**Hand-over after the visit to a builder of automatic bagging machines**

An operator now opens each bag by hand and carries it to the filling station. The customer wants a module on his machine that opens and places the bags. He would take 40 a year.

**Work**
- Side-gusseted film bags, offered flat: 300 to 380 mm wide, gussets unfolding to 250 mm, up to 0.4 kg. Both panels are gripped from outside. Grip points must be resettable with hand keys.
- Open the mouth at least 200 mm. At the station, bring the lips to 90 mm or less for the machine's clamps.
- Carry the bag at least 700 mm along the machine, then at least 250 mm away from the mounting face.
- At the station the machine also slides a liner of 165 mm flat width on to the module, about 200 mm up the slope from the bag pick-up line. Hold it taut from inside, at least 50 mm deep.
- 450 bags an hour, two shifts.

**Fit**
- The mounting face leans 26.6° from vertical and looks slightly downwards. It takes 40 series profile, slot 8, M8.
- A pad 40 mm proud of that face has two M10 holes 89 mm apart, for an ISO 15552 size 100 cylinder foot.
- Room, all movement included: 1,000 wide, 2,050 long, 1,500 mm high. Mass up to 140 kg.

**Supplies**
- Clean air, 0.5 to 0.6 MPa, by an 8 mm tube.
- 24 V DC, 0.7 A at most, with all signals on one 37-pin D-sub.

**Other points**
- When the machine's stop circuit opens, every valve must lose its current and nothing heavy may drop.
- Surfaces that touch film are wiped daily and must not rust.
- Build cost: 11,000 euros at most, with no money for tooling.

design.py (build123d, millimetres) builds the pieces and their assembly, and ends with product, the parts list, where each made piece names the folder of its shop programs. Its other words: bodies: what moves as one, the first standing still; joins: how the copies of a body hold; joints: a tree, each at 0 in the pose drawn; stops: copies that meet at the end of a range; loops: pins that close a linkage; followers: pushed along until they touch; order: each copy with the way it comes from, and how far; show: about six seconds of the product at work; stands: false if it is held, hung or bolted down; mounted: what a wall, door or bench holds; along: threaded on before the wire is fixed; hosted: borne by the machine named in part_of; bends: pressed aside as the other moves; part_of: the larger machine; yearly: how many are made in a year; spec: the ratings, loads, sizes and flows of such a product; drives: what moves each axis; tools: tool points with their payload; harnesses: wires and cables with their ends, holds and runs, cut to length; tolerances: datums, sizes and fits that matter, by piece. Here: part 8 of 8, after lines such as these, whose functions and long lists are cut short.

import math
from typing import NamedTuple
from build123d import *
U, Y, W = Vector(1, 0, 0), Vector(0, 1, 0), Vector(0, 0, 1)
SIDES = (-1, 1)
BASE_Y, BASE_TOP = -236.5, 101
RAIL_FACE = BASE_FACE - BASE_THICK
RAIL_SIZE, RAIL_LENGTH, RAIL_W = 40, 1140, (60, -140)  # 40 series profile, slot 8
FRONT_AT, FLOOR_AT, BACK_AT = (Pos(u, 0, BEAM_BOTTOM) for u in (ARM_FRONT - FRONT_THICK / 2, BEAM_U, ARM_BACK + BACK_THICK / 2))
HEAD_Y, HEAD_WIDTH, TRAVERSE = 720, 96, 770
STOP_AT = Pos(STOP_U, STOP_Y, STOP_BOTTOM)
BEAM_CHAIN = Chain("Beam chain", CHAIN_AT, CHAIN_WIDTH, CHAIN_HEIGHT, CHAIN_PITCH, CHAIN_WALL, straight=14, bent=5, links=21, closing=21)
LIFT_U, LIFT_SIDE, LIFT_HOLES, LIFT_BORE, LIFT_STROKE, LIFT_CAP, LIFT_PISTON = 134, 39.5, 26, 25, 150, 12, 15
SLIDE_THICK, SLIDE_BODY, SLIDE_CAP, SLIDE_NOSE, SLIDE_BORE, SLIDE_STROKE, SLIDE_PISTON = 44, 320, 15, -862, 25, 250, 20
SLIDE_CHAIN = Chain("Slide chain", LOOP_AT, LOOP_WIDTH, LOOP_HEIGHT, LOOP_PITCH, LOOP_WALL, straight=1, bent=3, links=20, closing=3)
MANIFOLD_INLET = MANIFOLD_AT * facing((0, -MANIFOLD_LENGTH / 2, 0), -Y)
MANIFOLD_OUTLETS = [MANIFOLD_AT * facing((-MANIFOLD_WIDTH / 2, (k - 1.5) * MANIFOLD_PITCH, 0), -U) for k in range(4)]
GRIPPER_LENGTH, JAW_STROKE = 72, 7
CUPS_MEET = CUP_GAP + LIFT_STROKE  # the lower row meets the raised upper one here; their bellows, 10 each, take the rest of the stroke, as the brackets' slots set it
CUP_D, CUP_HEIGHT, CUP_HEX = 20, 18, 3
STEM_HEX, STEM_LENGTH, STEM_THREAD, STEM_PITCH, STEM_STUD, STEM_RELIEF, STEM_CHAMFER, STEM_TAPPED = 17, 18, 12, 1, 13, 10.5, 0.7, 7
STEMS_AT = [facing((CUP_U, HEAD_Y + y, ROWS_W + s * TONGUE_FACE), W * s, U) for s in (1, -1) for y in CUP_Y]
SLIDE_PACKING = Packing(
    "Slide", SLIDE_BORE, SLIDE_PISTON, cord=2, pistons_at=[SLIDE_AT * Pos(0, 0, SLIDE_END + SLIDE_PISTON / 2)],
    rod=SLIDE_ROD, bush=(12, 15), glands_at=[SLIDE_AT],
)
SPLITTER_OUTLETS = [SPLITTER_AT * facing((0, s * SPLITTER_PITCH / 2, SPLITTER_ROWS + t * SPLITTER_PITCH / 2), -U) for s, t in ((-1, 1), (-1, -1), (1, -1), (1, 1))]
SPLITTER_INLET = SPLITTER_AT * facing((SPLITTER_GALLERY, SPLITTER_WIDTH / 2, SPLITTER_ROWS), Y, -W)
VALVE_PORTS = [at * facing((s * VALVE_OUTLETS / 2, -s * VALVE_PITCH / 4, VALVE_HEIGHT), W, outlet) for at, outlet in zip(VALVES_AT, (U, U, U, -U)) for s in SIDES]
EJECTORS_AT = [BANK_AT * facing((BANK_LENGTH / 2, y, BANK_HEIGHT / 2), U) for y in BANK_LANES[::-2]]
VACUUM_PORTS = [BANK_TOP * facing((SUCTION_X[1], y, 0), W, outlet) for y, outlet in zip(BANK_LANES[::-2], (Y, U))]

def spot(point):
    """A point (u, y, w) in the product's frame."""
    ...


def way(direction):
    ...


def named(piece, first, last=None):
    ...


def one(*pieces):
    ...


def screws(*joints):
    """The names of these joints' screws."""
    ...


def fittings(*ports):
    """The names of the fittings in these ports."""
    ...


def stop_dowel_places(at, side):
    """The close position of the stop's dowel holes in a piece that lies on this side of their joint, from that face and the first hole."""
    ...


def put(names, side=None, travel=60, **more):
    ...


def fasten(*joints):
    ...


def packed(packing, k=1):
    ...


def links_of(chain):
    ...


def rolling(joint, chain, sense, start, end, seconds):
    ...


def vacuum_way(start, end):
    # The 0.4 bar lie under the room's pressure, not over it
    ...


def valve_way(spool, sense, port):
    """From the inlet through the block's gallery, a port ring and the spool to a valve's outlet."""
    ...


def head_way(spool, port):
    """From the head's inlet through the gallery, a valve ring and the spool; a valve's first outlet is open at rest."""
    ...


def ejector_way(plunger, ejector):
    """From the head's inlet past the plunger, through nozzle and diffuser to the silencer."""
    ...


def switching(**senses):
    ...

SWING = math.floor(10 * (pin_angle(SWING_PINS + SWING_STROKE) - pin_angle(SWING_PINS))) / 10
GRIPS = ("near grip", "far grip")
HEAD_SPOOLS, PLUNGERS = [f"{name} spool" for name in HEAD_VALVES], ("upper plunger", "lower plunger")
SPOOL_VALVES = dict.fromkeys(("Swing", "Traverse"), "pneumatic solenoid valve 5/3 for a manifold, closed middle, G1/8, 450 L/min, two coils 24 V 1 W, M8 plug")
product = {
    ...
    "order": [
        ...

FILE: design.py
        {"group": "head", "steps": [
            put(one("Back plate")),
            put(one("Hanger"), U),
            *fasten("spine"),
            put(one("Slide cylinder", "Slide yoke") + packed(SLIDE_PACKING) + named("Slide yoke bush", 1, 2), -U),
            *fasten("slide"),
            *[put([name], W, SLIDE_BODY) for name in named("Reed switch", 5, 6) + named("Slot clip", 8, 9)],
            *fasten("slide switches"),
            put(one("Gripper bridge"), -U),
            *fasten("bridge"),
            put(one("Bridge clamp"), -U),
            *fasten("bridge clamp"),
            put(["@near gripper"], -U, 100),
            put(["@far gripper"], -U, 100),
            *fasten("grippers"),
            put(named("Tie mount", 1, 2), U),
            *fasten("tie mounts"),
            put(["@head valves"], U),
            *fasten("head manifold"),
            put(named("Board spacer", 1, 4), U),
            put(one("Head board"), U),
            *fasten("head board"),
            put(one("Far cheek"), Y),
            put(["@lift"], -U, 150),
            put(["@near cheek"], -Y, 100),
            put(named("Dowel", 1, 4), -Y),
            put(named("Dowel", 5, 8), Y),
            *fasten("near cheek", "far cheek"),
            put(fittings("slide"), -Y),
            *[step for k in range(1, 5) for step in (put([f"@finger {k}"], -U), *fasten(f"holder {k}"))],
            put(["@upper cups"], -U),
            *fasten("upper bar"),
            put(["@lower cups"], -W),
            *fasten("lower plate"),
            put(one("Slide chain anchor", "Slide chain end"), U),
            *fasten("loop", "loop end"),
            *[put([link], in_place="opened") for link in links_of(SLIDE_CHAIN)],
        ]},
        put(["@head"], -W, 250),
        put(screws("hanger"), path=[[80 * v for v in way(-W)], [150 * v for v in way(U)]]),
        *[put([link], in_place="opened") for link in links_of(BEAM_CHAIN)],  # both chains come as lengths, which snap on to their end links
        put(["Base riser-1"], -W, 40),
        put(["Clamp riser-1"], -W, 30),
        put(["Clamp riser-2"], -Y),
        put(["Main clamp-1"], path=[[8 * v for v in way(U)], [40 * v for v in way(U - W)]]),
        put(named("Cable clamp", 1, 3) + one("Lead clip"), U),
        put(["Hose clip-8"], U),
        put(named("Main clamp", 2, 4), -Y),
        put(named("Hose clip", 1, 7), W, 130),
        put(["Chain clamp-1"], -W),
        put(["Chain clamp-2"], path=[[8 * v for v in way(W)], [0, -60, 0]]),
        *fasten("base clamps", "bow clamp", "stacked clamp", "lead clip", "arm clamps", "floor clips", "chain clamp", "chain end clamp"),
        put(["Chain nut-3"], path=[[8 * v for v in way(W)], [0, -60, 0]]),
        put(one("Cheek clamp", "Lift clamp", "Tube clip"), Y),
        *fasten("cheek clamps", "tube clip"),
        put(one("Box lid"), path=[[2 * v for v in way(U)], [130 * v for v in way(W)]]),
        *fasten("lid"),
    ],
    "show": [  # the lift rises without current, and is switched to come down
        {"move": {"lift": LIFT_STROKE}, "seconds": 0.5},
        switching(slide=1, upper=1, lower=1),
        *rolling("lower slide", SLIDE_CHAIN, 1, 0, CUPS_MEET, 0.7),
        switching(slide=0),
        *rolling("lower slide", SLIDE_CHAIN, 1, CUPS_MEET, 0, 0.7),
        switching(traverse=-1),
        *rolling("traverse", BEAM_CHAIN, -1, 0, TRAVERSE, 1.2),
        switching(swing=-1, pick=1),
        {"move": {"swing": SWING, "pick": LIFT_STROKE}, "seconds": 0.8},
        switching(finger=1, upper=0, lower=0),
        {"move": dict.fromkeys(GRIPS, JAW_STROKE), "seconds": 0.3},
        switching(swing=1, pick=0, finger=0),
        {"move": {"swing": 0, "pick": 0, **dict.fromkeys(GRIPS, 0)}, "seconds": 0.8},
        switching(traverse=1),
        *rolling("traverse", BEAM_CHAIN, -1, TRAVERSE, 0, 1.2),
        switching(lift=1, swing=0, traverse=0),
        {"move": {"lift": 0}, "seconds": 0.5},
        switching(lift=0),
    ],
    "tolerances": {"Stop block": stop_dowel_places(STOP_AT, -1), "Beam front": stop_dowel_places(FRONT_AT, 1)},
    "spec": {
        "size": [733, 1832, 1287],
        "grams": 120000,
        "bar": 6,
        "volts": 24,
        "watts": 12,
        "range_c": [5, 40],
        "mbar": 600,  # in the cups, where the vacuum switches trip
        "loads": [{"in": manifold, "bar": 6} for manifold in one("Valve block", "Head manifold")],
        "mates": [
            *[[rail, "slot I8", spot((RAIL_FACE - RAIL_SIZE, BASE_Y, w + RAIL_SIZE / 2)), way(-U)] for rail, w in zip(named("Frame rail", 1, 2), RAIL_W)],
            ["Eye foot-1", "ISO eye 100"],
            ["Swivel flange-1", "ISO clevis 100"],
        ],
        "flows": [
            *[valve_way(f"{axis.lower()} spool", sense, 2 * k + port) for k, axis in enumerate(SPOOL_VALVES) for port, sense in enumerate(SIDES)],
            *[head_way(HEAD_SPOOLS[port // 2], port) for port in range(len(VALVE_PORTS))],
            *[ejector_way(plunger, ejector) for plunger, ejector in zip(PLUNGERS, EJECTORS_AT)],
            *[{**vacuum_way(port * Pos(0, 0, 5), ejector), "bore": 1} for port, ejector in zip(VACUUM_PORTS, EJECTORS_AT)],
            *[vacuum_way(port * Pos(0, 0, 10), SPLITTER_INLET * Pos(0, 0, 5)) for port in SPLITTER_OUTLETS],
            *[vacuum_way(port * Pos(0, 0, 10), MANIFOLD_INLET * Pos(0, 0, 10)) for port in MANIFOLD_OUTLETS],
            vacuum_way(STEMS_AT[0] * Pos(0, 0, -STEM_LENGTH - CUP_HEX), STEMS_AT[0] * Pos(10, 0, STEM_STUD + 12)),
        ],
    },
}
